# Compact thermal evaporation system

**Who and why**
- University and pilot-line labs that put thin metal films on small batches of wafers and can't spare the floor for a production coater.
- Product: a free-standing vacuum coater that heats metal in boats until it evaporates on to wafers.

**Goals**
- Four 125 mm wafers a run; two metals without breaking vacuum.
- Film thickness within ±5% across each wafer, with the rate measured during deposition.
- 1 × 10⁻⁶ mbar before deposition; two hours at most from loading to unloading.
- Wafers warmed to 180 °C, and never over 250 °C if the temperature control fails.

**Use**
- Front opening at least 300 × 400 mm; its door swings at least 95°.
- Whatever catches film comes out through the front with hand tools.
- No zinc, paint or ordinary grease in the vacuum.
- No source power with the door open, or without vacuum or cooling. One emergency stop.

**Size**
- Passes a doorway 900 mm wide and 2,000 mm high; at most 1,350 mm deep.
- At most 500 kg dry; two people can move it without lifting gear.

**Must fit**
- Site supplies: 208 V single phase, 40 A; water at 20 °C and 3 bar, at most 2 l/min; air at 5.5 bar; dry nitrogen at 1 bar; liquid nitrogen carried by hand.
- Boats 101.6 × 12.7 × 0.3 mm, up to 200 A at 10 V.
- Customers' feedthroughs on 25.4 mm bolts: at least two spare places.
- Two half-rack rate controllers, each 88 mm high; gauges on KF25 flanges.

**Business**
- 30 a year; selling price under $120,000.
- The maker is a small vacuum-equipment fabricator. There is no money for dedicated moulds or dies, and two fitters do the final assembly.

The designer's answer:

**What the brief turns into**

- Air presses on the door with 0.1013 N/mm² × 366 × 482 mm = 17.9 kN.
- Each boat takes 200 A, so the low-voltage path must be short and thick.
- The branches draw 10 + 10 + 2.9 + 4.7 + 2.4 + 1 = 31 A of the 40 A supply.
- Four 125 mm wafers that turn on their own axes set the chamber's width.

**Design decisions**

1. **A box chamber of flat plate.** A bell jar carries air pressure with a thinner wall, but it needs a formed shell and a hoist, and the wafer drive on top would have to rise with it. The price aim and the ban on tooling favour flat 304L plate, cut and TIG-welded. Inside it is 356 × 356 × 462 mm. The 8 mm rear wall, held at its welded edges, bends 0.0207 × 0.1013 × 356⁴ / (193,000 × 8³) = 0.34 mm. Floor and roof are 20 mm, because they take the threads and feedthroughs.

2. **Pumps behind the cabinet.** Under the chamber they would shorten the machine. But the floor already has ten 26 mm holes, nine for electrodes, shutters, sensors and lamp and one spare, and the space below holds the transformers. So a 159 mm port leaves the rear wall, and an elbow turns down to gate valve, cold trap, reducer and turbopump. The stack, estimated at 55 kg, hangs 197 mm behind the rear feet: 106 N m, against 366 N m from a 120 kg chamber. The rear casters stand on outriggers, 80 mm further back than the frame's corners would put them.

3. **Instruments beside the chamber.** A separate rack would be a second thing to move and reconnect. Half-rack controllers fit a tower 276 mm wide, which leaves 511 mm of the 787 mm deck for the chamber.

4. **Wafers that turn twice.** On a single turntable each wafer keeps the same edge outward, so its film would slope from that edge to the other. Four planets therefore run round a fixed sun gear of 69 teeth. Their gears have 31 teeth, module 2, which puts them on a radius of 100 mm. Neighbours are 141.4 mm apart, so 138 mm discs clear each other by 3.4 mm, and their clip washers by 1.4 mm at worst. The washers pass the rear wall at 6 mm. The bearings run dry on tungsten disulphide. Their cups and spindles are of 430 stainless, which expands with the 440C rings.

5. **Two sources with short cables.** The boats lie 318 mm below the wafers, between water-cooled copper electrodes. The transformers stand under the chamber, so no source cable is longer than 670 mm; at 120 mm² it carries 1.7 A/mm². Each source has its own shutter and quartz crystal, and a sheet 146 mm high parts the two.

6. **A gate, so that the turbopump keeps running while the chamber is open.** An air cylinder rolls the gate 165 mm to a stop. For the last 15 mm of stroke, ramps press it 2.5 mm down on its seat, a 6:1 gain before friction. When the chamber is vented, air pushes the gate the same way. Open, its edge clears the 153 mm bore by 1.5 mm. A reservoir can still shut it if the air supply fails, and an end lock then holds it.

7. **O-rings on the gate's rod.** A welded bellows for 180 mm of stroke seals better, but it is costly and lengthens the drive. The price aim decides for two O-rings with PFPE vacuum grease between them. The two small valves move only 12 mm, so they do get bellows.

8. **Cleaning through the door.** Liners of 0.8 mm stainless sheet cover most of the walls and the door. They unscrew from the front, as do the blades and planets. The rear liner has to pass over the lamp, so it ends 94 mm above the floor, and film would build up on the wall below it. Two low sheets, 88 mm high and each open at its port, cover that strip; they lift out once the rear liner is gone. Screws in blind holes inside are drilled through, so they trap no air; only the planets' four sunk screws aren't yet, and must be. Where metal slides on metal in the vacuum, one side is zinc-free bronze.

9. **Heat and interlocks.** A 500 W lamp warms the wafers. A cut-out with its own thermocouple drops the lamp at 220 °C. Contacts for the cabinet door, vacuum, water and air in series enable the sources. The chamber door has no switch of its own: opening it loses the vacuum, and the vacuum switch cuts the sources. But one stuck contact there would leave the boats and the 208 V lamp live within reach, so a positively opening switch on the chamber door must join the series. The interlock board's sockets and the junction box's ports are all taken, so this switch has to break the coils of both sources' contactors and the lamp's (K6) itself; its place, its actuator on the door and its cable's way into the cabinet have to be worked out. The stop button drops the main contactor.

10. **Water in one series circuit.** Parallel branches would need more flow and a switch each. In series, one flow switch at the end sees any blockage, or burst ahead of it, that takes the flow under 1 l/min. At 1.7 l/min, one source's 2 kW warms the water 2,000 / (0.0283 × 4,186) = 17 K. Both sources at 1 l/min would warm it 57 K, to 77 °C: hoses and fittings must be rated for that, or the switch set higher.

**Making 30 a year without tooling**

- Frame: sawn 40 × 40 × 2 mm tube, welded. Skins: 1.5 mm DC01 (the deck 2 mm), laser-cut and bent, then powder coated.
- Chamber: plate is cut, and holes and grooves are milled before welding. The face that the door seals against is milled on the finished weldment, since welding would pull it out of flat.
- Door: 15 mm plate. A dovetail 4.2 mm deep squeezes its 5.33 mm cord by 21%.
- Gate body: two halves milled from plate and joined by one electron-beam seam; the seat is faced last.
- Round flanges, glands and electrodes are turned; gears are hobbed.
- Stainless sheet is bought ready brushed, since the shop has no brushing step. Its protective film comes off before welding and cleaning.

**Bought**

Pumps, elbow, gauges, rotary feedthrough, gearmotor, gate cylinder, transformers, switchgear, instruments, casters, door latch, lamp, boats, glass and seals.

**Assembly by two fitters**

1. Weld and coat the cabinet; fit casters.
2. Fit water, air and transformers.
3. Weld, machine, clean and leak-test the chamber. Fit sources, drive and planets, then liners, divider and shutter blades.
4. Lower the chamber on the deck by four eye bolts. Fit the control plate and hang the chamber's door.
5. Hang elbow, gate, trap and turbopump, then the power box; connect the vane pump.
6. Fit the tower; wire and pipe; fit the cabinet door; test the interlocks; close the covers.

**Check against the brief**

- Four wafers, two metals: met, four planets with 125.8 mm pockets and two boats, each with its shutter.
- ±5% thickness: to be tested. Rate measurement: met, one crystal per source.
- 1 × 10⁻⁶ mbar and two hours: to be tested; a run is estimated at 90 minutes.
- 180 °C, and never over 250 °C: to be tested, overshoot after the 220 °C trip included. The sources must run in that test, since the cut-out drops only the lamp; if they carry the wafers past 250 °C, it must drop them too.
- Opening: met, 346 × 462 mm, and 334 mm between the screw heads on the side liners. Door swing: met, 110°.
- Film-catching parts out by the front: missed in part. Liners, blades and planets come out, but the floor, the roof outside its shield, and the top 81 mm of the walls and the door have no liner and must be cleaned in place. Removable sheets must cover these areas too, clear of the electrodes and open at the two ports and three spare places there; how to hold them where the clip washers pass the rear wall at 6 mm has to be worked out.
- Vacuum materials: met; the only grease is PFPE.
- Interlocks and stop: missed in part, for want of the chamber door's switch; the others and the stop are provided, to be tested on each machine.
- Doorway: met, 796 mm wide over the trap's funnel and 1,757 mm high. Depth: met, about 1,205 mm from stop-button guard to vane pump.
- Mass: estimated at 390 kg, to be weighed.
- Moving by two people: to be tested. The 27 kg vane pump stands on the floor and must be unclamped and carried separately.
- Supplies: current met at 31 A; water flow to be tested; air, nitrogen and liquid nitrogen have their connections.
- Boats: met, resting 8.3 mm on each post, with a transformer of 200 A at 10 V each. Controllers: met, 88 mm high at a pitch of 88.9 mm. Spare places: met, three, though the two in the roof have only 63 mm of height above the turning discs. Gauges: met, on KF25.
- 30 a year without moulds or dies: to be tested for the window's glass clips and the bellows' diaphragms, which must be formed with standard tools, or the bellows bought complete; the other made pieces need none.
- Price: not costed; parts and hours must be added up against the $120,000 before release. The flat-plate chamber and the rod's O-rings serve it.

**Trade-offs I accept**

- The gate's sliding rod can carry a little air in at each stroke, and its grease needs renewing.
- The door hook needs an estimated 70 N to press home.

The model that follows has neither the chamber door's switch nor the sheets for the floor, the roof and the top of the walls and door yet. Both hold up its release: the switch protects the operator, and the brief asks for what the sheets do.

design.py (build123d, millimetres) builds the pieces and their assembly, and ends with product, the parts list, where each made piece names the folder of its shop programs. Its other words: bodies: what moves as one, the first standing still; joins: how the copies of a body hold; joints: a tree, each at 0 in the pose drawn; stops: copies that meet at the end of a range; couples: gears, screws, belts and cables; followers: pushed along until they touch; springs: their two ends; order: each copy with the way it comes from, and how far; show: about six seconds of the product at work; planet: wheels on a carrier; bends: pressed aside as the other moves; yearly: how many are made in a year; spec: the ratings, loads, sizes and flows of such a product; drives: what moves each axis; tools: tool points with their payload; harnesses: wires and cables with their ends, holds and runs, cut to length. Part 1 of 11:

FILE: design.py
"""Compact thermal evaporation system: cabinet, box chamber, instrument tower and rear pump stack.

x runs from the cabinet's left side, y from its apron to the rear, z from the floor.
"""
import math

from build123d import *


# ---- Holes ----
CLEAR = {3: 3.4, 4: 4.5, 5: 5.5, 6: 6.6, 8: 9, 10: 11}
PITCH = {3: 0.5, 4: 0.7, 5: 0.8, 6: 1, 8: 1.25, 10: 1.5, 12: 1.75}
TAP_RUNOUT = 2  # pitches of drilled hole under a blind thread
M4_SINK = 9.4  # the head lies 0.2 under the face
CLINCH_HOLE, STANDOFF_HOLE, WELD_NUT_HOLE = 6.4, 4.2, 10.5  # M5 clinch nut, M3 standoff, M8 weld nut
G18_D, G18_PITCH = 9.7, 0.907  # G1/8
PRESS, WELD_GAP, VENT_D = 0.02, 0.2, 3  # undersize of a reamed press seat; play of a tube in its socket; vent holes

# ---- Cabinet ----
CAB_W, CAB_D, DECK_Z, APRON_Z, SKIRT_Z = 787, 600, 1050, 785, 25
SKIN, BEND_R, RELIEF = 1.5, 1.5, 4
DECK_T, DECK_R, DECK_LIP, APRON_RETURN = 2, 25, 15, 20
SIDE_RETURN = 35
TUBE, TUBE_WALL, TUBE_R = 40, 2, 4
CASTER_H, PAD, PAD_T, PAD_HOLE, CASTER_STEM = 82, 100, 12, 60, 12
CASTER_W, CASTER_RACE, KINGPIN, KINGPIN_HEAD = 52, (64, 10), (16, -16), (24, -19)  # diameters, with the race's height and the pin's levels
CASTER_WHEEL, CASTER_AXLE, CASTER_AXLE_AT = (50, 25), 8, (31, -54)  # the wheel hangs 3 over the floor while the foot is down
FOOT_X, FOOT_D, FOOT_H, FOOT_SCREW, FOOT_NUT_Z, FOOT_TURNS = -17, 44, 10, 12, (-62, -46), 5
OUTRIGGER, OUTRIGGER_R, OUTRIGGER_NOTCH = 80, 30, 125  # the rear casters stand so much further back, against the pump stack's overhang
FRAME_Y, FRAME_Z, FRAME_TOP = DECK_R, CASTER_H + PAD_T, DECK_Z - DECK_T
POST_X = (SKIN + TUBE / 2, CAB_W - SKIN - TUBE / 2)
POST_Y = (FRAME_Y + TUBE / 2, CAB_D - SKIN - TUBE / 2)
RAIL_Z = (FRAME_Z + TUBE / 2, FRAME_TOP - TUBE / 2)
POST_L, LONG_RAIL_L, CROSS_RAIL_L = FRAME_TOP - FRAME_Z, POST_X[1] - POST_X[0] - TUBE, POST_Y[1] - POST_Y[0] - TUBE
MID_RAIL_X, LOAD_RAIL_X = 460, 240
PAN_T, CARRY_T = 4, 8  # floor pan and the plate under the chamber
PAN_SLOT, PAN_SLOTS_AT, PAN_SLOT_PITCH, PAN_SLOTS = (160, 8), (615, 300), 20, 9  # cooling air inlet
LOUVRE_W, LOUVRE_PITCH = 5, 14  # slots in the covers
PAN_Z = FRAME_Z + TUBE + PAN_T
ANGLE, ANGLE_T, UPRIGHT_Y = 40, 6, 200
UPRIGHT_X = (MID_RAIL_X + TUBE / 2, POST_X[1] - TUBE / 2)
UPRIGHT_L = FRAME_TOP - PAN_Z
EARTH_STUD, PAN_STUDS = (6, 14), ((200, 240), (200, 120), (200, 205))
INLET_AT, INLET_BLOCK, INLET_PITCH, INLET_BLOCK_Y = (225, 400), (48, 50, 45), 60, -22  # (y, z) on the left side, away from the water
INLET_BOX, INLET_WALL, INLET_LID, INLET_LUGS, INLET_LID_SCREWS = (110, 180, 72), 3, 3, ((-38, 103), (38, -103)), (96, 166)
INLET_FLOOR, INLET_CORD_Y, FEED_BUNDLE = 7, 52, 16
INLET_WIRE_Z = INLET_FLOOR + INLET_BLOCK[2] - 12
SPLASH_X, SPLASH_Y, SPLASH_H, SPLASH_ROOF, SPLASH_FALL, SPLASH_FOOT = (105, 440), 476, 217, 115, 5, 25
SPLASH_SCREW_X, SPLASH_CLIP_X, SPLASH_CLIP_Z = (125, 285, 420), (190, 425), 325
RESERVOIR, RESERVOIR_AT, RESERVOIR_PITCH, RESERVOIR_Z, RESERVOIR_PORT, CHECK_VALVE_L = (110, 230), (612, 520), 250, 62, 125, 26
NAME_PLATE, NAME_PLATE_AT = (213, 39, 1.5), (217, 909)

# ---- Cabinet door and its controls (x, z) ----
DOOR_X, DOOR_Y, DOOR_TOP, DOOR_R, DOOR_CAP_T = (5, CAB_W - 5), (-45, -3), APRON_Z - 6, 30, 3
DOOR_PIVOT, DOOR_HINGE_Z, DOOR_SWING = (0, -6), (120, 620), 180
STIFFENER, STIFFENER_Z = (700, 50, 20), (200, 470)
STOP_AT, START_AT, ISOLATOR_AT, LATCH_AT = (510, 644), (510, 572), (622, 611), (706, 600)
BUTTON_HOLE, STOP_STROKE, START_STROKE = 22.3, 4, 3
STOP_TERMINALS, START_TERMINALS = {"1": 7, "2": -7}, {"3": 12, "4": 4, "X1": -4, "X2": -12}  # on the contact blocks
ISOLATOR_W, ISOLATOR_PITCH, ISOLATOR_HOLE = 64, 48, 12
ISOLATOR_BODY, SHROUD, SHROUD_SLOT = (38, 66, 58), (41.4, 90, 20), (29, 36)
LATCH_W, LATCH_UP, LATCH_PROUD, LATCH_GAP = 51, 89.5, 4, 0.3  # the flush lever latch, from its push button
LEVER_W, LEVER_PIVOT, LEVER_BARREL, LEVER_SWING, TRIGGER_D, TRIGGER_STROKE = 36, (70, -6), 20, 60, 26, 3  # the pivot's height and depth
LATCH_CUP, LATCH_FLOOR, LATCH_STRAP, LATCH_STRAP_Y, LATCH_SCREW_PITCH = (44, 86, 19), 2.5, (54, 14), 24, 22
TRIGGER_STEM, TRIGGER_COLLAR, TRIGGER_COLLAR_Z, LEVER_PIN, LATCH_THREAD = 8, 12, (-13, -11), 5, 11
PAWL_W, PAWL_Z, PAWL_UP, LATCH_GRIP = 12, (-42, -36), 112, 24  # its pad bears on the keeper's back, so far behind the door's face
KEEPER_X, KEEPER_SCREW_X, KEEPER_T, KEEPER_H, KEEPER_Z = (696, 745, 772), 763, 3, 26, LATCH_AT[1] + PAWL_UP + 5  # tip, web and heel
BUMPER_X, BUMPER_Z = CAB_W - 9, (110, 720)
BUNDLES, LOOM_CLAMP, EDGE_GUARD_Z = {"Loom clamp": 21, "Branch clamp": 10, "Tail clamp": 8}, (15, 2, 22), (155, 455)  # the clamps' width, wall and reach

# ---- Rear of the cabinet (x, z) ----
ACCESS_AT, ACCESS, ACCESS_WINDOW = (215, 764), (370, 488), (300, 410)
ACCESS_SCREWS = [(side * x, z) for x, z in ((137, 232), (168, -215)) for side in (-1, 1)]
UTILITY_AT, UTILITY, UTILITY_WINDOW, UTILITY_PITCH = (95, 325), (134, 380), (100, 330), (80, 358)
# On the utility plate, seen from behind:
GROMMET_AT, GROMMET_HOLE, GLAND_AT, GLAND_HOLE = (0, 130), 60, (15, -5), 32.5
GLAND_THREAD, SITE_CORD = 32, 22
BULKHEAD_AT, BULKHEAD_HOLE = ((34, -65), (34, -148), (-25, -20)), 14.5  # water in, water out, nitrogen
REGULATOR_AT, SPARE_AT, SPARE_HOLE = (-25, -88), ((34, -95), (34, -120)), 12
DIAL_AT, DIAL_D, DIAL_ARBOR, DIAL_TICKS, DIAL_SWEEP = (44, 0, 50), 38, 2, 17, 270  # on the regulator
BOX_AT, BOX_W, BOX_D, BOX_H, BOX_LIP = (540, CAB_D, 130), 195, 308, 835, 20
BOX_FIXING = [(x, z) for x in (30, 160) for z in (50, BOX_H - 50)]
BOX_CABLE_AT, BOX_PLATE_X, BOX_PLATE_Z, BOX_PLATE_T = (110, 650), 60, (245, 565), 2.5
BOX_COVER_SCREWS = [(y, z) for y in (12, BOX_D - 12) for z in (30, BOX_H / 2, BOX_H - 30)]
BOX_SLOT_L, BOX_SLOT_Z, BOX_SLOTS = 100, 50, 8
FAN_AT, FAN_W, FAN_T, FAN_PITCH, FAN_HOLE = (213, 638), 120, 38, 105, 114
THYRISTOR_AT, THYRISTOR_PITCH = ((87, 465), (221, 465)), (70, 145)
THYRISTOR, STUD_PITCH = (34, 94, 93), 24  # the module, with its top above the plate
FIRING_AT, FIRING_BOARD = ((87, 315), (221, 315)), (130, 90)
FIRING_TERMINALS = {"J1": (-30, -38), "J2": (30, -38), "J3": (-8, 38), "J4": (28, 38), "J5": (-38, 38)}
BOARD_T, BOARD_R, BOARD_EDGE, STANDOFF_H = 2.4, 2, 5, 10

# ---- Inside the cabinet ----
TRANSFORMER_AT, TRANSFORMER_PITCH, CORE_H, COIL_TOP = ((135, 380), (345, 380)), (150, 140), 164, 130
BUS_BAR, BUS_BAR_AT, BUS_BOLT_Z, PRIMARY_H, SENSING_CORE = (30, 6, 75), ((-25, -72), (25, -72)), 58, 18, (56, 28, 24)
LUG_T, LUG_BARREL, LUG_END, HEAVY_CABLE = 4, 22, 60, 17.2  # cable lugs 120 mm2
PANEL_AT, PANEL_X, PANEL_H, PANEL_T = (570, 465), (-340, 170), 600, 3
PANEL_SCREW_X = (UPRIGHT_X[0] + ANGLE / 2 - PANEL_AT[0], UPRIGHT_X[1] - ANGLE / 2 - PANEL_AT[0])
PANEL_SCREW_Y = 250
DIN_ROWS, DUCT_ROWS, ROW_X, ROW_L, SHORT_ROW_L = (186, 0, -186), (279, 93, -93, -279), -95, 400, 150
DUCT_W, DUCT_H, DUCT_WALL, DUCT_PITCH, ENTRY_Z = 40, 60, 1.5, 30, 30
SHORT_ROW_X, DUCT_X = ROW_X - (ROW_L - SHORT_ROW_L) / 2, (ROW_X - (ROW_L + DUCT_W) / 2, ROW_X + (ROW_L + DUCT_W) / 2)
SWITCHGEAR = {  # width, height, depth and terminals in a row
    "Main breaker": (35, 85, 65, 2), "Branch breaker": (35, 85, 65, 2), "Main contactor": (55, 85, 95, 4), "Contactor": (45, 77, 85, 4), "Heater relay": (45, 90, 100, 4),
    "Power supply": (105, 90, 55, 9), "Motor driver": (22.5, 90, 105, 3), "Mains terminals": (72, 48, 42, 12),
    "Control breaker": (35, 85, 65, 2), "Lamp breaker": (35, 85, 65, 2), "Pump breaker": (45, 85, 65, 2), "Thermal cut out": (17.5, 90, 65, 3)}
LOGIC_CASE, RIBBON_X, HEADER_H = (150, 90, 75), 45, 9
INTERLOCK_AT, INTERLOCK_BOARD, BOARD_SPAN = (-20, DIN_ROWS[0]), (240, 110), 150
INTERLOCK_TERMINALS = {f"J{k + 1}": (DUCT_PITCH * (k - 3.5), -48) for k in range(4)}  # each before a slot of the duct
INTERLOCK_SOCKETS = {use: (f"J{k + 5}", (DUCT_PITCH * ((k + 4) % 8 - 3.5), 45 if k > 3 else -45)) for k, use in enumerate(
    ("solenoids", "junction", "flow switch", "door switch", "rate 1", "firing 1", "rate 2", "firing 2", "meter", "touch", "drive", "readout"))}
SOCKET_WAYS = {"solenoids": 10, "junction": 8, "firing 1": 6, "firing 2": 6}  # unlike leads can't be swapped; the others have 4, with 24 V on pin 1 and 0 V on pin 2
SOCKET_PEGS = {8: 4.7, 10: 7.7}  # Micro-Fit 3.0: the pitch of two pegs; smaller sockets have one
MANIFOLD, MANIFOLD_AT, MANIFOLD_PORTS, MANIFOLD_SCREW_X = (110, 25, 30), (380, 400), (-32, 0, 32), (-16, 16)
MANIFOLD_GALLERY, GALLERY_D, MANIFOLD_THREAD = 16, 8, 8
GALLERY_END, FLOW_SWITCH_L, WATER_VALVE_L, WATER_VALVE_LEAD = MANIFOLD_PORTS[2] - GALLERY_D, 60, 40, (-14, 30, 20)
TRAY, TRAY_AT, TRAY_STRAP, TRAY_SCREW_AT = (388, 200, 25), (241, 340, 790), (60, 22), (13, 18)  # under all water joints of the chamber
TRAY_DROP, TRAY_DRAIN_X, PAN_DRAIN_AT, DRAIN_L = FRAME_TOP - CARRY_T - TRAY_AT[2], 170, (505, 335), 34
SOLENOID_AT, SOLENOID_PITCH, SOLENOID_H, SOLENOID_TANK_PORT = (470, 540), 120, 56, (59, -22.5, 13)
SOLENOID_PORTS = [(20 * k, y) for k in range(-2, 3) for y in (-8, 10)]  # roughing, backing, gate and two shutters
AIR_SWITCH_X, AIR_SWITCH_GRIP = SOLENOID_TANK_PORT[0], 36
AIR_SWITCH_SCREWS = [(AIR_SWITCH_X, y) for y in (-5, 16)]
JUNCTION_AT, JUNCTION_PITCH, JUNCTION_H, JUNCTION_PORTS = (470, 640), 110, 18, (-50, -30, -10, 10, 30, 50)
BARB_L = 24
DOOR_SWITCH_X, DOOR_SWITCH_Z, DOOR_SWITCH_PITCH, DOOR_SWITCH_HOLE, SWITCH_FLAG = 13, 400, 30, 10, 20

# ---- Instrument tower (from the middle of its lower front edge) ----
TOWER_W, TOWER_D, TOWER_H = 276, 545, 478
TOWER_AT = (CAB_W - TOWER_W / 2, DECK_R, DECK_Z)
BEZEL_W, BEZEL_T, TOWER_FOOT = 13, 10, 62
TOWER_IN = TOWER_W / 2 - SKIN
TOWER_FIXING = [(x, y) for x in (-86, 86) for y in (95, TOWER_D + BEZEL_T - 95)]
TOWER_CABLE_AT, TOWER_TIE_Y, TIE_MOUNT_H = (0, 430), 515, 6
TOWER_SLOT_L, TOWER_SLOT_X, TOWER_SLOT_Z, TOWER_SLOTS = 80, (-50, 50), (50, 270), 6
STRIP, STRIP_AT, STRIP_OUTLETS, STRIP_PITCH = (44, 150, 30), (400, 300), (-45, 0, 45), 120
RACK_U, RACK_X, RACK_RAIL_W, RACK_T, RACK_PANEL_W = 44.45, 117.5, 28, 3, 248
RACK_EAR_PITCH, EAR_T, EAR_D, EAR_SCREWS = 76.2, 2, 45, ((-25, -30), (25, -30))
CONTROLLER_W, CONTROLLER_H, CONTROLLER_FACE = 203, 88, 8
CONTROLLER_D, TOUCH_D, METER_D, SOCKET_H = 295, 55, 78, 4
CONTROLLER_SOCKETS, DRIVE_SOCKETS, READOUT_SOCKETS, TOUCH_SOCKET_X = (-75, -10, 65), (-70, 65), (-32, -10, 26), 60  # x on the backs
CONTROLLER_Z = (BEZEL_W + 0.5 + RACK_U, BEZEL_W + 0.5 + 3 * RACK_U)
MAIN_PANEL_Z, MAIN_PANEL_SCREW_Z = (192, 464), (229, 288, 368, 426)
RACK_HOLE_Z = [z + s * RACK_EAR_PITCH / 2 for z in CONTROLLER_Z for s in (-1, 1)] + list(MAIN_PANEL_SCREW_Z)
COVER_SCREW_Z = (RACK_HOLE_Z[0], MAIN_PANEL_SCREW_Z[0], MAIN_PANEL_SCREW_Z[3])
TOUCH_Z, TOUCH_BEZEL, TOUCH_BODY, TOUCH_PITCH, TOUCH_GLASS = 374, (209, 163), (180, 134), (196, 150), (124, 96)
METER_AT, METER_W, METER_BODY = (82, 241), 48, 45  # 1/16 DIN
TOWER_GROMMET_Z, MOTOR_SOCKET_AT, MOTOR_SOCKET_HOLE, REMOTE_JACK_AT = 400, (400, 440), 16.2, (57, -25)
DRIVE_AT, DRIVE_W, DRIVE_H, DRIVE_CASE, DRIVE_FOOT = (-5, 20), 213, 126, (207, 260, 106), 13
DRIVE_SOCKET_AT = (0, DRIVE_CASE[1] + 13, 38)
READOUT_AT, READOUT = (-27, 65), (92, 180, 42)
HOLDER_X, HOLDER_LEAN, HOLDER_H, HOLDER_W, HOLDER_D, HOLDER_TAB, HOLDER_STUB = -181, 5.5, 300, 23, 200, 19, 10
HOLDER_WEB_Z, HOLDER_LIP, HOLDER_SCREW_Y, HOLDER_SCREW_Z = (35, 288), 15, (60, 160), 297
HOLDER_EYE, HOLDER_EYE_Z, REMOTE_CASE, REMOTE_PLUG_L = 7, (22, 272), (40, 70, 18), 18
HOLDER_AT = Pos(X=HOLDER_X) * Rot(Y=HOLDER_LEAN)
REMOTE_AT = HOLDER_AT * Plane((-SKIN, 32, 250), x_dir=(0, -1, 0), z_dir=(-1, 0, 0)).location
CORD_D, COIL_D, CORD_PITCH = 4, 12, 8
CORD_CLOSED = (0.2, 0.85)  # between these shares of its length the turns lie closed, and are drawn as one sleeve
CORD_WAY = ((56, -33, 36), (51, -34, -15), (42, -36, -86), (22, -46, -190), (-4, -72, -262), (-66, -79, -304), (-132, -79, -293), (-177, -54, -248), (-193, -36, -128), (-196, -34, -26), (-198, -14, 94), (-188, 18, 165))

# ---- Chamber (from the middle of its floor) ----
CH_W, CH_H, CH_WALL, CH_PLATE = 356, 462, 8, 20  # wall thicknesses
CH_DOOR_W, CH_DOOR_H, CH_DOOR_T, CH_FLANGE_T = 386, 502, 15, 15
RING_OD, RING_ID, RING_H, RING_PCD, RING_BOLTS = 350, 300, 19, 325, 6
CH_AT = (228, 325, DECK_Z + RING_H + CH_PLATE)
CH_FRONT = -180  # the seal face
CH_BACK = CH_FRONT + CH_W
CH_OUT = CH_W / 2 + CH_WALL
FLANGE_OPENING, DOOR_CHAMFER = (CH_DOOR_W - 2 * CH_PLATE, CH_H, 12), 1
SEAL_PATH, SEAL_CORD, SEAL_DEPTH, SEAL_MOUTH, SEAL_ROOT, SEAL_ENTRY = (366, 482, 22), 5.33, 4.2, 4.65, 9.5, 10  # dovetail of 60 degrees, and where its cutter goes in
WINDOW_D, WINDOW_RING_D, WINDOW_RING_H, WINDOW_PCD, WINDOW_SCREWS = 94, 160, 18, 143, 6
WINDOW_DISH, WINDOW_CHAMFER = (124, 2), 1.5
GLASS_D, GLASS_T, CUSHION_T, WINDOW_SEAL, WINDOW_THREAD, WINDOW_SINK = 120, 10, 1, (102, 3.5), 9, (10, 5.5)
GLASS_GAP = 0.4  # the glass lies on its O-ring, clear of the steel
GLASS_SEAT = GLASS_GAP + GLASS_T + CUSHION_T
LUG_W, LUG_H, LUG_SINK, ARM_W, ARM_H, ARM_KEY = 25, 58, (14, 8), 20, 26, 2
LUG_FLOOR = CH_DOOR_T - LUG_SINK[1]
HINGE_AT, HINGE_PIN, HINGE_BUSH, HINGE_HEEL, HINGE_THREAD, CH_SWING = (-CH_DOOR_W / 2 - 13, CH_FRONT + 27), 8, 12, 11, 14, 110
HINGE_FLOAT, HINGE_EYE, E_CLIP = (-0.7, 0.5), 8.1, (6, 12, 0.7)  # the pins float in their eyes: they press the seal 0.3 for the pump to start on, and let the vacuum draw the door home
ARM_FRONT, BRACKET_BACK, CLEVIS_Z = CH_FRONT - HINGE_AT[1] - ARM_KEY, -CH_OUT - HINGE_AT[0], (-ARM_H / 2 - 2, ARM_H / 2 + 1.5)
HEEL_X, HEEL_Y = math.cos(math.radians(CH_SWING)), math.sin(math.radians(CH_SWING))
ARM_OUTLINE = [(-ARM_W / 2, ARM_FRONT), (ARM_W / 2, ARM_FRONT), (ARM_W / 2, ARM_W / 2, ARM_W / 2),
               ((HINGE_HEEL - HEEL_Y * ARM_W / 2) / HEEL_X, ARM_W / 2), (-ARM_W / 2, (HINGE_HEEL + HEEL_X * ARM_W / 2) / HEEL_Y)]
CLEVIS_OUTLINE = [(-ARM_W / 2, -ARM_W / 2, ARM_W / 2), (BRACKET_BACK, -ARM_W / 2), (BRACKET_BACK, ARM_W / 2), (-ARM_W / 2, ARM_W / 2, ARM_W / 2)]
HINGE_Z = (LUG_H / 2 - CH_PLATE, CH_H + CH_PLATE - LUG_H / 2)
HOOK_Y, HOOK_Z, HOOK_T, HOOK_BOSS_H, HOOK_PIN, HOOK_KNOB_AT, HOOK_SWING = CH_FRONT + 40, 231, 4, 9, 6, (-64, 20), 120
HOOK_W, HOOK_EYE, HOOK_SLACK, HOOK_STOP_X, HOOK_STOP_D = 20, 9, 0.95, -42, 8  # past centre the hook lies on a stop pin
HOOK_CAM, HOOK_BARB, HOOK_NOSE, HOOK_REST_AT = 12, 8, (18, 7), (-20, -6.7)  # with the door ajar it lies 2 degrees low on a second pin
CATCH_AT, CATCH_DEPTH, KNOB_RELIEF = (CH_DOOR_W / 2, HOOK_Z - CH_H / 2, CH_DOOR_T / 2 + 1), 10, (3, 1.2)
HOOK_BOSS_D, HOOK_PLAY, KNOB, KNOB_STEM = 18, 0.5, (18, 16), (8, 4)
HOOK_REACH = HOOK_Y - CH_FRONT + CH_DOOR_T / 2
STUD_D, STUD_H, STUD_THREAD, LINER_T, LINER_Z = 10, 8, 6.5, 0.8, 196
SIDE_LINER, DOOR_LINER, LINER_PITCH = (326, 370), (326, 370), (280, 300)
REAR_LINER, REAR_LINER_AT, REAR_LINER_PITCH = (162.5, 287), (81.5, 237.5), 250  # one half
LOW_LINER, LOW_LINER_AT, LOW_LINER_SCREWS, LOW_LINER_EYE, LOW_LINER_LIFT = (162.5, 88), (81.5, 48), ((63.5, -27), (63.5, 27)), 30, 92  # screwed at its outer end, beside the lamp
LINER_R, LINER_SLOT, LINER_SLOT_X, LINER_SLOT_PITCH, LINER_SLOTS = 5, (110, 12), 64, 18, 11
GUARD_GLASS, GLASS_CLIP, GLASS_POCKET = (110, 3.3), (40, 12, 6), 4  # the clip's length, foot and lip
PORT_Z, PORT_L = 210, 80
SMALL_PORTS = {"rough": (60, 51), "vent": (-90, 51), "switch": (-140, 130), "ion": (-100, 400), "convection": (100, 400)}

# ---- Sources: baseplate holes 26 for 25.4 bolts ----
FLOOR_HOLE, BOLT_D, BOLT_PITCH, BOLT_HEAD, BOLT_HEAD_H, BOLT_L, BOLT_SEAL = 26, 25.4, 1.814, 42, 10, 40, (30, 3)
BOLT_FLATS, BOLT_FLAT_Z, BOLT_THREAD_Z, PLUG_L, PLUG_THREAD = 36, 4, 4 - CH_PLATE, 18, 14
SOURCE_X, ELECTRODE_Y, BOAT_Z, BOAT_L, BOAT_W, BOAT_T, BOAT_SLOT = 45, 55, 76, 101.6, 12.7, 0.3, (13, 3)
ELECTRODE_D, ELECTRODE_PITCH, ELECTRODE_L, POST_D, COLLAR_H, WATER_BORE = 20, 1.5, 75, 25, 8, 12
INSULATOR_T, INSULATOR_WASHER_T, THIN_NUT_H, FLAG = 5, 4, 10, (32, 45, 6)
JAW_T, JAW_HEEL, JAW_THREAD, WATER_TOP = 8, 6, 13, BOAT_Z - 25
WATER_HEAD, WATER_HEAD_GRIP, WATER_SIDE_Z, DIP_TUBE = (30, 52), 12, -31, (6, 0.5, 145)
WATER_THREAD, WATER_LEAD_IN, WATER_SEAT, WATER_FLOOR, G18_DEPTH = 13, (-15.5, -17.5), -24.5, -37, 8
WATER_SPIGOT, WATER_GROOVE, WATER_SEAL, WATER_SEAL_Z = (17, 11), (14.6, 2), (14, 1.5), -83.5
SHUTTER_AT, SHUTTER_Z, SHUTTER_D, SHUTTER_T, SHUTTER_SWING, SHUTTER_SHAFT = (100, -55), 116, 80, 1.5, 60, 10
SHUTTER_ARM = math.hypot(SHUTTER_AT[0] - SOURCE_X, SHUTTER_AT[1])
SHUTTER_AIM = math.degrees(math.atan2(SHUTTER_AT[0] - SOURCE_X, -SHUTTER_AT[1]))
SHUTTER_FOOT, SHUTTER_SEAL, SHUTTER_SEAL_Z, SHUTTER_GROOVE = -49, (7, 1.8), (2, -14), (7.1, 2.4)
BLADE_FLATS, BLADE_GRIP, BLADE_THREAD, BLADE_ARM_W, SHUTTER_STEM, SHUTTER_COLLAR = 8, 1.2, 11, 22, 12, (16, 4)
BRACKET_W, BRACKET_Y, BRACKET_R, BRACKET_SCREWS, ACTUATOR_SPIGOT = 40, (-20, 36, 60), 4, ((-11, 50), (11, 50)), 14
BRACKET_T, ACTUATOR_Z, ACTUATOR_PITCH, ACTUATOR_PORTS = 3, -86, 30, ((-7, 23, -20), (7, 23, -20))
THROTTLE_MOUTH = (0, -19, 7)
COUPLING_D, COUPLING_L, MOTOR_SHAFT, FLAT = 20, 24, 6, 0.5
COUPLING_HUB, COUPLING_TONGUE, COUPLING_GRIP, THRUST_WASHER = 8, (5, 3), 7.5, (10.2, 20, 1.5)
SHUTTER_HUB_Z = -BOLT_L - THRUST_WASHER[2] - 0.2
SENSOR_AT, SENSOR_Z, SENSOR_OUT, SENSOR_TURN = (100, 75), 310, 55, 25
SENSOR_PIPE, SENSOR_PIPE_X, SENSOR_PIPE_Z, UNION_GRIP, UNION_L = 4.8, (-6, 6), -95, 10, 20
OSCILLATOR, OSCILLATOR_Y, OSCILLATOR_PITCH, OSCILLATOR_SOCKETS = (28, 60, 22), 195, 42, (17, -17)  # under the chamber plate, behind each sensor
LAMP_AT, LAMP_Z, LAMP_L, BLANK_AT = (0, 122), 77, 118, (0, -122)
LAMP_POSTS, LAMP_SPACER, LAMP_STAND, REFLECTOR_T = ((-45, 0), (45, 0)), (10, 29), (78, 50, 88), 1
LAMP_PIN_X, LAMP_SCREW_Z, LEAD_D, LEAD_R, LEAD_X, LEAD_Z, LEAD_SLOT = 6, 67, 2, 6, 66, 20, 7
SOCKET_W, SOCKET_Z, SOCKET_FLOOR, SOCKET_SLOT, CONTACT_T, CONTACT_NOSE, CONTACT_BARREL = 18, (60, 85), 68, 7.6, 0.5, 0.6, (3.4, 63)  # R7s
BEAD, BEAD_END_Z, PIN_CAP = (5.5, 2.2), 62, (24, 11, 17)
HOOD_W, HOOD_FOOT, HOOD_TAB, HOOD_SCREW_Z = 32, 50, 20, 79
FEED_BARREL, COUPLE_LEAD_Z = (22, -75), -66  # the air side passes the nut's crests of 23.4
REFLECTOR = (22, 48, 30)  # floor, mouth and height
LEAD_PATH = ((3, 0, LEAD_Z), (18, 0, LEAD_Z), (28, -10, LEAD_Z), (LEAD_X - 10, -10, LEAD_Z), (LEAD_X, 0, LEAD_Z), (LEAD_X, 0, SOCKET_FLOOR))
COUPLE_PATH = ((0, 8, 5), (0, 8, 20), (0, 32, 20), (92, 32, 20), (92, 32, SENSOR_Z + 60))
FLOOR_THREAD = {4: 7, 5: 11}  # depths
DIVIDER, DIVIDER_SCREWS = (150, 146, 20), ((11, -18), (11, 18))

# ---- Roof drive and planetary (heights from the roof's top) ----
ROOF_BORE, COVER_T, COVER_BOSS, ROOF_CLAWS, ROOF_CLAW_TURN = 200, 18, 222, 4, 30
ROOF_PLUGS_AT = ((-122, 122), (122, 122))
LIFT_AT, LIFT_THREAD = [(x, y) for x in (-162, 162) for y in (-135, 155)], 14  # for eye bolts DIN 580 M8, whose shank is 13
CLAW_THREAD, COVER_THREAD = 13.5, 8.5
FEED_FLANGE, FEED_PCD, FEED_BODY, FEED_H, FEED_SHAFT = 78, 66, 54, 30, 12
COUPLING_Z, MOTOR_Z = 34, 69  # above the cover
GEARBOX_D, GEARBOX_H, MOTOR_D, MOTOR_H, MOTOR_OFFSET, MOTOR_PCD = 48, 40, 39, 55, 12, 38
MOTOR_LEAD_AT = (MOTOR_OFFSET + MOTOR_D / 2 + 2, 0, 70)
MOTOR_SPIGOT, MOTOR_PLATE_T, MOTOR_PLATE_SCREWS, STAND_THREAD, CABLE_CLIP_THREAD = 12, 5, ((37.5, -16.5), (37.5, 16.5)), 12.5, 8.5
STAND_X, STAND_W, STAND_H, STAND_LEAN, STAND_R = (31, 44), 46, MOTOR_Z - MOTOR_PLATE_T, 16, 9  # a leg that leans over the feedthrough
STAND_FOOT, STAND_FOOT_T, STAND_KNEE, STAND_SCREWS = (46, 80), 9, 30, ((72, -15), (72, 15))  # heel and toe
MOTOR_CABLE, CABLE_CLIP, CABLE_CLIP_DROP = 5, (10, 1.5, 9), 10  # the clip's width, wall and reach, and its place down the leg's back
MODULE, SUN_TEETH, PLANET_TEETH, GEAR_W, BACKLASH = 2, 69, 31, 6, 0.2
ORBIT, PLANETS, CARRIER_TURN = MODULE * (SUN_TEETH + PLANET_TEETH) / 2, 4, 45
SUN_Z, SUN_H, SUN_BOSS, SUN_BORE, SUN_PCD = -41, 13.5, 60, 16, 44
PILOT_D, PILOT_H, PILOT_PLAY = 24, 5, 0.04  # feedthrough and sleeve centre in the cover's bore, the sun gear on the sleeve
SHIELD_D, SHIELD_T = 274, 1.5
ARM_Z, ARM_D, ARM_SOCKET, HUB_D, HUB_H, HUB_NECK, HUB_FLOOR = -64, 10, 11, 53, 24, (24, 10), 6
HUB_VENT_PCD, HUB_SCREW_R, HUB_THREAD, GEAR_SCREW_Z, GEAR_HUB = 38, 15, 11, SUN_Z - ARM_Z - 5, 20
HUB_FLATS, ARM_THREAD, ARM_NUT, RIM_THREAD, RIM_SCREW_AT = 50, 19, (16, 5), 6, (25, -8)  # the rim screws' bearing from the arms, and height
CUP_D, CUP_H, CUP_SEAT, CUP_FIT, BEARING = 30, 22, 2.5, 0.004, (8, 22, 7)  # 608
INNER_RING_D, CUP_LAND, SPINDLE_SHOULDER, SPINDLE_FLANGE_T, GEAR_NOSE = 12.4, 1.25, 11, 5, (11.5, 2)  # each shoulder touches one ring only
ARM_TIP, ARM_END = HUB_FLATS / 2 - ARM_SOCKET + 1, ORBIT - CUP_D / 2 + CUP_SEAT
SPINDLE_DROP, SPINDLE_FOOT, SPINDLE_THREAD, SPINDLE_FLAT_Z = 19, (20, 1), 10, CUP_H / 2 + 3  # from the arms to a planet's back
PLANET_D, PLANET_T, CLIP_PCD, WAFER_POCKET, POCKET_DEPTH = 138, 5, 131, 125.8, 0.7  # wafer pocket 125: the washers seat on the rim, clear of a wafer of 0.625
PLANET_SINK, PLANET_VENT, PLANET_VENT_PCD, PLANET_VENT_TURN = M4_SINK, 3.5, WAFER_POCKET - 6, 30

# ---- Pump stack ----
ISO160, ISO200 = (180, 153), (240, 213)  # ISO-K outside and recess
ISO_T, ISO_RECESS, WEB, ISO_CORD = 12, 4.5, 3.9, 5.3
KF_SEAL = (28, 5)
OUTER_LIP, OUTER_GROOVE = 4.7, (7.7, 2.9)  # from the O-ring's bore outward, and the groove's height
CLAW_GROOVE, KF_RECESS_H = (2.5, 7.5, 2), 2.5  # the groove's walls in from the rim, and its depth
BIG_TUBE, BIG_WALL, SOCKET = 159, 3, 5
WALL_CLAW_OUT, DOUBLE_CLAW_OUT, CLAW_H = 10, 7, 24  # bolt axes beyond the flange's rim
KF_OD, KF_RECESS, KF_TUBE, KF_BORE, KF_STUB_L, KF_ANGLE = 40, 26.2, 28, 24, 44, 50  # KF25
ELBOW_R, ELBOW_LEG, GATE_H = 229, 241, 70
PORT_FACE_Y = CH_AT[1] + CH_BACK + PORT_L + ISO_T - SOCKET
STACK_AT = (CH_AT[0], PORT_FACE_Y + WEB + ELBOW_LEG)
TRAP_H, REDUCER_H, TURBO_H = 152, 100, 268
GATE_Z = CH_AT[2] + PORT_Z - ELBOW_LEG - WEB  # upper faces, going down
TRAP_Z = GATE_Z - GATE_H - WEB
REDUCER_Z = TRAP_Z - TRAP_H - WEB
TURBO_Z = REDUCER_Z - REDUCER_H - WEB
GATE_CLAWS, GATE_CLAW_TURN = 8, 22.5
CAN_D, CAN_WALL, CAN_Z = 100, 2, (-135, -15)
FILL_AT, VENT_AT, SPARE_PORT_AT = (180, -62), (172, -32), (115, -90)  # bearing, and height from the trap's top
SPARE_PORT_R = 119
COLD_TUBE, COLD_WALL, COLD_R, COLD_START = 16, 1.5, 25, 46
NECK_D, NECK_WALL, NECK_ROOT, NECK_CAP, NECK_START, NECK_ENDS = 21, 0.5, (23, 5), 1.5, 76, (145, 114)  # vacuum jackets of both tubes, under the lagging
FILL_PATH = ((COLD_START, 0, 0), (172, 0, 0), (172, 0, 150))
VENT_PATH = ((COLD_START, 0, 0), (140, 0, 0), (140, 0, 92), (225, -85, 92))
FOAM_D, FOAM_WRAP, FOAM_SLEEVE, FOAM_START, FOAM_TOP = 36, 50, 28, 82, 125
FORELINE_X, FORELINE_Z = 160, -235  # on the turbopump
RISER_AT, RISER_FOOT, RISER_WALL, RISER_R, BRANCH_HOLE, WELL_FLOOR = (475, 950), 505, 2, 45, 22, 3
BACKING_Z, FORE_GAUGE_AT, FORE_GAUGE_R, SPUD_D, SPUD_DROP = 610, (45, 712), 54, 14, 30
BRANCH_L = RISER_AT[1] - STACK_AT[1] - KF_ANGLE - WEB
ROUGH_AT = (CH_AT[0] + SMALL_PORTS["rough"][0], CH_AT[1] + CH_BACK + KF_STUB_L + WEB + KF_ANGLE, CH_AT[2] + SMALL_PORTS["rough"][1])
RISER_END = (ROUGH_AT[0] + KF_ANGLE + WEB + KF_STUB_L - RISER_AT[0], ROUGH_AT[1] - RISER_AT[1], ROUGH_AT[2] - RISER_FOOT)
RISER_PATH = ((0, 0, 0), (0, 0, RISER_END[2]), (0, *RISER_END[1:]), RISER_END)
SWITCH_HEAD, ION_HEAD, CONVECTION_HEAD, FORELINE_HEAD, M12_H = (38, 70), (62, 115), (34, 75), (30, 42), 10
VENT_SOCKET_AT, VENT_INLET_AT, FITTING_L = (0, -18, 70), (0, -34, 38), 17
TURBO_PLUG_AT, TURBO_WATER_AT, TURBO_R, TURBO_PLUG_L, NIPPLE_L, NIPPLE_D = (203, -232), ((186, -252), (220, -252)), 130, 42, 30, 7
CUFF_D, CUFF_L, SCREEN_T, SCREEN_SLOT, SCREEN_PITCH = 12.5, 17, 0.4, 3.2, 4  # the water hose where it lies on a nipple; the splinter screen
CLIP_W, NARROW_CLIP_W, CLIP_T = 12, 9, 0.8
PUMP_TURN, PUMP_INLET, PUMP_EXHAUST, PUMP_INLET_Z = 20, (45, -25), (208, 45), 280
PUMP_L, PUMP_W, PUMP_TOP, PUMP_BASE, PUMP_BLOCK, PUMP_PLATE_T, PUMP_AXIS_Z = 243, 146, 258, 40, 62, 12, 128
PUMP_BOX, PUMP_SOCKET_AT = ((-190, -18), (-98, 18), (185, 243)), (-158, 18, 222)
HOSE_NIPPLE, HOSE_NIPPLE_NECK, EXHAUST_HOSE = (19, 15, 45), 14, (25, 260)  # outside, bore and length; the hose's outside and length
FLEX_R, FLEX_CUFF, FLEX_CREST, FLEX_PITCH = 50, 16, 34, 5  # the foreline's metal hose
OIL_TRAP_H, HOSE_Z, HOSE_L, HOSE_D, HOSE_BORE, HOSE_CLIP_Z = 206, 458, 105, 44, 27, (12, 75)

# ---- Gate valve (from the middle of its bore; it opens toward +x) ----
GATE_W, GATE_BODY_H, GATE_CORNER, GATE_END, GATE_FLANGE_D = 196, 44, 55, 300, 225
GATE_WALL, GATE_R, GATE_RAIL_W, GATE_RAIL_Z, GATE_TRACK_W = 6, 12, 4, -1.7, 8  # the wheels have 0.8 of play between rail and track
GATE_LAND, SEAT_LAND = 1, (90, 37)  # seat and tracks stand so far proud of floor and roof; the seat's corner
GATE_ROOM = (GATE_W - 2 * GATE_WALL, GATE_BODY_H - 2 * GATE_WALL)
GATE_SEAT, GATE_D, GATE_T, GATE_SEAL, GATE_STOP = GATE_LAND - GATE_ROOM[1] / 2, 174, 8, (155, SEAL_CORD), (30, 12)
GATE_SEAL_D = round(sum(GATE_SEAL))
RAMP_RUN, RAMP_LIFT, GATE_STROKE = 15, 2.5, 180  # ramps and stop run in PFPE vacuum grease; without air the cylinder's end lock keeps the gate shut
RAMP_L = math.hypot(RAMP_RUN, RAMP_LIFT)
GATE_BAR_X, GATE_BAR_W, GATE_PIN, GATE_PIN_Z, GATE_PIN_DEPTH = 30, 12, 6, 4, 12
YOKE_X, YOKE_W, CARRIAGE_H, CHEEK_T, CHEEK_NOSE = (56, 89), 155, 16, 8, -54
CHEEK_SCREWS, CHEEK_THREAD = ((64, GATE_PIN_Z), (81, GATE_PIN_Z)), 10
GATE_BAR_L = YOKE_W - 0.6
GATE_BAR_VENTS = [(0, side * (GATE_BAR_L / 2 - GATE_PIN_DEPTH)) for side in (-1, 1)]
CHEEK_OUTLINE = [(x, GATE_PIN_Z + side * CARRIAGE_H / 2, 2) for x, side in ((CHEEK_NOSE, -1), (YOKE_X[1], -1), (YOKE_X[1], 1), (CHEEK_NOSE, 1))]
WHEEL_D, WHEEL_W, WHEEL_BORE, WHEEL_AT = 15.9, 5.5, 6.1, ((-18, 7), (44, 7))
GATE_SPRING, GATE_SPRING_AT, SPRING_POCKET = (1.2, 13, 10, 56), ((-40, GATE_PIN_Z), (40, GATE_PIN_Z)), (14, 3)  # wire, outside, coils, free length
GATE_SPRING_X = (GATE_BAR_X + GATE_BAR_W / 2 - SPRING_POCKET[1], YOKE_X[0] + SPRING_POCKET[1])
ROD_GLAND, ROD_GLAND_SPIGOT, ROD_WAY, ROD_LEAD_IN = (27, 28), 4.5, 12.2, (0.7, 2)
ROD_SEAL, ROD_SEAL_Z, ROD_GROOVE_D, GREASE_Z = (12, 3), (9, 23), 17, (13, 19)  # 17% squeeze
BONNET, BONNET_T, BONNET_SEAL_PATH, BONNET_SEAL = (232, GATE_H, 4), 12, (194, 42, 9), (142, 3)
BONNET_PITCH = (72, 57)
BONNET_SCREWS = [(BONNET_PITCH[0] * (k - 1.5), z) for z in (-BONNET_PITCH[1] / 2, 0, BONNET_PITCH[1] / 2) for k in (range(4) if z else (0, 3))]
GATE_SPRING_L = GATE_SPRING_X[1] - GATE_SPRING_X[0]
CYLINDER_X, CYLINDER_D, CYLINDER_BORE, CYLINDER_NOSE, BONNET_VENT_Z = GATE_END + 2 * BONNET_T, 72, 63, (24, 3), 7
CYLINDER_FLANGE, CYLINDER_PITCH, CYLINDER_THREAD = (96, 44, 10), (80, 24), 7.5
ROD_D, ROD_THREAD, ROD_FLATS = 12, 12, (10, 9)
END_LOCK = (22, 54)  # its sprung pin holds the piston until opening air lifts it
GATE_AIR_X, GATE_AIR_Z, REED_Y = (CYLINDER_X + 7, CYLINDER_X + GATE_STROKE + 23), CYLINDER_D / 2 + 16, CYLINDER_D / 2 + 1

# ---- Angle valves (from where the ports' axes cross) ----
VALVE_W, VALVE_R, VALVE_ROOM, VALVE_SEAT, VALVE_SOCKET, VALVE_STROKE = 48, 3, 38, -16, 2, 12
VALVE_PITCH, VALVE_THREAD, VALVE_STEM, VALVE_BORE, VALVE_BOSS, POPPET_D, PISTON_SLOT = 37, 13, 8, 40, 24, 34.5, 2
POPPET_TOP, SPIGOT_Z, CYLINDER_Z, CYLINDER_FLOOR, PISTON_Z, CAP_Z = -10, 21, 31, 46, (47, 55, 67), (98, 103)
POPPET_SEAL, BODY_SEAL, STEM_SEAL, PISTON_SEAL = (26, 3), (VALVE_ROOM, 2), (VALVE_STEM, 2), (35, 2.5)
POPPET_NOSE = ((13.2, VALVE_SEAT), (13.2, VALVE_SEAT + 0.3), (12.3, VALVE_SEAT + 2.3, 0.12))  # the inner flank of the seal's dovetail
KEEPER_D, KEEPER_MOUTH, POPPET_SLOT = 36.5, 31.8, (14, 2, 2.5)
VALVE_BELLOWS, VALVE_FOLDS = (24, 14), (32, 22)
LIP_T, LIP_H, LIP_ROOT = 0.5, 2.5, 18  # at each end the bellows is welded rim to rim on a thin lip that stands free of its piece
STEM_SEAT, PISTON_GROOVE, PISTON_THREAD, PISTON_RELIEF = (11.2, 2.6), (36, 3.2), 12, (4.6, 2)
VALVE_AIR_Z, VALVE_AIR_WAY, VALVE_SPRING = 39, (0, 16), (3.5, 32, 4.5, 57)  # 175 N shut, 330 N open

VALVE_SPRING_L, VALVE_BELLOWS_L = CAP_Z[0] - PISTON_Z[1], SPIGOT_Z - POPPET_TOP - 2 * LIP_H

# ======== Features, used inside BuildPart ========
X, Y, Z = Vector(1, 0, 0), Vector(0, 1, 0), Vector(0, 0, 1)
O = (0, 0, 0)
ADD, CUT = Mode.ADD, Mode.SUBTRACT


def face_plane(point, way):
    """The plane through point that looks along way; its y is up where it can be."""
    way = Vector(way)
    return Plane(point, x_dir=X if abs(way.Z) > 0.999 else Z.cross(way), z_dir=way)


def facing(point, way, turn=0):
    return face_plane(point, way).location * Rot(Z=turn)


def span(size, middle=0):
    return middle - size / 2, middle + size / 2


def corners(w, h, x=0, y=0):
    return [(x + i * w / 2, y + j * h / 2) for i, j in ((-1, -1), (1, -1), (1, 1), (-1, 1))]


def shifted(points, x, y):
    return [(u + x, v + y) for u, v in points]


def column(x, y, pitch, count):
    return [(x, y + pitch * k) for k in range(count)]


def rounded(w, h, r, x=0, y=0):
    return [(*p, r) for p in corners(w, h, x, y)]


def polar(r, degrees):
    return r * math.cos(math.radians(degrees)), r * math.sin(math.radians(degrees))


def circle(d, n, start=0):
    return [polar(d / 2, start + 360 * k / n) for k in range(n)]


def block(x, y, z, mode=ADD):
    with Locations((sum(x) / 2, sum(y) / 2, sum(z) / 2)):
        Box(abs(x[1] - x[0]), abs(y[1] - y[0]), abs(z[1] - z[0]), mode=mode)


def rod(d, start, way, length, mode=ADD):
    with Locations(facing(start, way)):
        Cylinder(d / 2, length, align=(Align.CENTER, Align.CENTER, Align.MIN), mode=mode)


def pegs(d, points, a, b, plane=Plane.XY, mode=ADD):
    """Cylinders at points of the plane, from a to b along its normal."""
    with Locations(*[plane.location * Pos(u, v, (a + b) / 2) for u, v in points]):
        Cylinder(d / 2, abs(b - a), mode=mode)


def holes(d, points, a, b, plane=Plane.XY):
    pegs(d, points, a, b, plane, CUT)


def disc(d, a, b, bore=0):
    turned([(bore / 2, a), (d / 2, a), (d / 2, b), (bore / 2, b)])


def bent_line(points, radii, closed=False):
    """Straights through the points, each corner rounded to its radius."""
    points, knots = [Vector(*p) for p in points], []
    for k, (p, r) in enumerate(zip(points, radii)):
        if not r:
            knots.append((p, None, p))
            continue
        back, on = (points[k - 1] - p).normalized(), (points[(k + 1) % len(points)] - p).normalized()
        half = math.radians(back.get_angle(on)) / 2
        knots.append((p + back * (r / math.tan(half)), p + (back + on).normalized() * (r / math.sin(half) - r), p + on * (r / math.tan(half))))
    with BuildLine() as line:
        for k, (first, middle, last) in enumerate(knots):
            if middle is not None:
                ThreePointArc(first, middle, last)
            following = knots[(k + 1) % len(knots)][0]
            if (closed or k + 1 < len(knots)) and (following - last).length > 1e-6:
                Line(last, following)
    return line.wire()


def outline(points):
    """A face from corners (u, v) or (u, v, radius)."""
    return Face(bent_line([p[:2] for p in points], [p[2] if len(p) > 2 else 0 for p in points], closed=True))


def prism(points, a, b, plane=Plane.XY, mode=ADD):
    extrude(plane.offset(a) * outline(points), b - a, dir=plane.z_dir, mode=mode)


def turned(profile, start=O, way=Z, mode=ADD):
    """Revolves corners (radius, height) about way."""
    revolve(facing(start, way) * (Plane.XZ * outline(profile)), Axis(start, way), mode=mode)


def tap_drill(d, pitch=None):
    return round(d - (pitch or PITCH[d]) + 0.001, 1)


def tapped_holes(d, points, a, b, plane=Plane.XY, pitch=None):
    """Blind threads from a to b along the plane's normal, with the tap's run-out under them."""
    holes(d, points, a, b, plane)
    holes(tap_drill(d, pitch), points, b, b + math.copysign(TAP_RUNOUT * (pitch or PITCH[d]), b - a), plane)


def drilled_hole(d, mouth, way, depth):
    """Blind, with the drill's point of 118 degrees."""
    turned([(0, -1), (d / 2, -1), (d / 2, depth), (0, depth + 0.3 * d)], mouth, way, CUT)


def hexagon(flats, a, b, plane=Plane.XY, mode=ADD):
    prism(circle(flats / math.cos(math.pi / 6), 6), a, b, plane, mode)


def folded(line, t=SKIN, r=BEND_R):
    """The section of a sheet that lies t to the left of the line; r, or a corner's third number, is the inside radius."""
    points = [Vector(*p[:2]) for p in line]
    ways = [(b - a).normalized() for a, b in zip(points, points[1:])]
    right, left = [], []
    for k, p in enumerate(points):
        a, b = ways[max(k - 1, 0)], ways[min(k, len(ways) - 1)]
        q = p + Z.cross(a + b) * (t / (1 + a.dot(b)))
        inside, turn = line[k][2] if len(line[k]) > 2 else r, a.cross(b).Z
        radii = (0, 0) if abs(turn) < 1e-6 else (inside + t, inside) if turn > 0 else (inside, inside + t)
        right.append((p.X, p.Y, radii[0]))
        left.append((q.X, q.Y, radii[1]))
    return right + left[::-1]


def pipe(d, bore, points, r, mode=ADD):
    path = bent_line(points, [0] + [r] * (len(points) - 2) + [0])
    with BuildSketch(face_plane(points[0], (Vector(points[1]) - Vector(points[0])).normalized())) as section:
        Circle(d / 2)
        if bore:
            Circle(bore / 2, mode=CUT)
    sweep(section.sketch, path, mode=mode)


def slots(length, width, points, a, b, plane=Plane.XY):
    with BuildSketch(plane.offset(a)) as field:
        with Locations(*points):
            SlotOverall(length, width)
    extrude(field.sketch, b - a, mode=CUT)


def square_tube(length):
    prism(rounded(TUBE, TUBE, TUBE_R), 0, length)
    prism(rounded(TUBE - 2 * TUBE_WALL, TUBE - 2 * TUBE_WALL, TUBE_R - TUBE_WALL), 0, length, mode=CUT)


def groove_depth(seal):
    return round(0.77 * seal[1], 1)


def groove_width(seal):
    return round(1.3 * seal[1], 1)


def seal_groove(seal, z, way, at=(0, 0)):
    """A face groove for the O-ring (bore, cord), cut from height z upward (1) or downward (-1)."""
    inner, outer, floor = seal[0] / 2, seal[0] / 2 + groove_width(seal), z + way * groove_depth(seal)
    turned([(inner, z), (outer, z), (outer, floor), (inner, floor)], (*at, 0), mode=CUT)


def dovetail(middle, z):
    """The section of the groove that keeps a 5.33 cord, cut upward from z."""
    return [(middle - SEAL_MOUTH / 2, z), (middle + SEAL_MOUTH / 2, z), (middle + SEAL_ROOT / 2, z + SEAL_DEPTH), (middle - SEAL_ROOT / 2, z + SEAL_DEPTH)]


def pipe_port(mouth, way, depth):
    """G1/8, drilled along way to depth."""
    rod(G18_D, mouth, way, G18_DEPTH, CUT)
    rod(tap_drill(G18_D, G18_PITCH), mouth, way, depth, CUT)


def seated(seal, z, way):
    """Where that O-ring lies, on the groove's floor."""
    return Pos(Z=z + way * (groove_depth(seal) - seal[1] / 2))


def shaft_flat(d, a, b):
    block((d / 2 - FLAT, d / 2 + 1), span(d), (a, b), CUT)


def weld_lip(bellows, z, way):
    """Stands on the face at z, upward (1) or downward (-1)."""
    under, top = z + way * (LIP_H - LIP_T), z + way * LIP_H
    turned([(0, z), (LIP_ROOT / 2, z), (LIP_ROOT / 2, under), (bellows[0] / 2, under), (bellows[0] / 2, top), (0, top)])


def spur_teeth(teeth, a, b):
    """Involute teeth of 20 degrees; one tooth points along x."""
    pitch = MODULE * teeth / 2
    base, root, tip = pitch * math.cos(math.radians(20)), pitch - 1.25 * MODULE, pitch + MODULE
    involute = lambda r: math.tan(math.acos(base / r)) - math.acos(base / r)
    half = lambda r: math.degrees((math.pi * MODULE / 2 - BACKLASH) / (2 * pitch) + involute(pitch) - involute(max(r, base)))
    flank, step = (max(root, base), pitch, tip), 360 / teeth
    edges = []
    for at in (k * step for k in range(teeth)):
        for side in (-1, 1):
            edges.append(Edge.make_three_point_arc(*[polar(r, at + side * half(r)) for r in flank]))
            if root < base:
                edges.append(Edge.make_line(polar(root, at + side * half(root)), polar(base, at + side * half(base))))
        edges.append(Edge.make_three_point_arc(polar(tip, at - half(tip)), polar(tip, at), polar(tip, at + half(tip))))
        edges.append(Edge.make_three_point_arc(polar(root, at + half(root)), polar(root, at + step / 2), polar(root, at + step - half(root))))
    extrude(Pos(Z=a) * Face(Wire.combine(edges, 1e-6)[0]), b - a, dir=Z)


def iso_flange(size, bore, start=O, way=Z):
    """An ISO-K flange with its face at start and its back toward way."""
    rim, recess, floor = size[0] / 2, size[1] / 2, ISO_T - CLAW_GROOVE[2]
    outer, inner = rim - CLAW_GROOVE[0], rim - CLAW_GROOVE[1]
    mouth = [(bore / 2, ISO_RECESS), (recess, ISO_RECESS)] if bore < size[1] else []
    turned(mouth + [(recess, 0), (rim, 0), (rim, ISO_T), (outer, ISO_T), (outer, floor), (inner, floor), (inner, ISO_T), (bore / 2, ISO_T)], start, way)


def kf_flange(length, start=O, way=Z, bore=KF_BORE):
    """A KF25 flange with its face at start and its tube toward way."""
    back = 3 + (KF_OD - KF_TUBE) / 2 * math.tan(math.radians(15))
    turned([(bore / 2, KF_RECESS_H), (KF_RECESS / 2, KF_RECESS_H), (KF_RECESS / 2, 0), (KF_OD / 2, 0), (KF_OD / 2, 3), (KF_TUBE / 2, back), (KF_TUBE / 2, length), (bore / 2, length)], start, way)


def baseplate_bolt(length=BOLT_L, grooved=True):
    """Head on z = 0 with its seal groove and spanner flats, shank downward."""
    r, rim = BOLT_D / 2, BOLT_HEAD / 2
    turned([(0, -length), (r - 1.2, -length), (r, 1.2 - length), (r, 0), (rim, 0), (rim, BOLT_HEAD_H - 1), (rim - 1, BOLT_HEAD_H), (0, BOLT_HEAD_H)])
    if grooved:
        seal_groove(BOLT_SEAL, 0, 1)
    for side in (-1, 1):
        block((side * BOLT_FLATS / 2, side * BOLT_HEAD), span(BOLT_HEAD), (BOLT_FLAT_Z, BOLT_HEAD_H), CUT)


def din_foot(width):
    """The back of a unit that snaps on a 35 x 7.5 rail whose underside is z = 0."""
    for side in (-1, 1):
        prism([(side * y, z) for y, z in ((17.5, 7.5), (17.5, 6.5), (17, 6.5), (18, 4.5), (20, 4.5), (20, 7.5))], *span(width), Plane.YZ)


def m12_socket(start, way):
    turned([(0, -1), (6, -1), (6, M12_H), (0, M12_H)], start, way)


def d_sub_socket(start, way):
    prism(rounded(18, 9, 3), -1, SOCKET_H, face_plane(start, way))
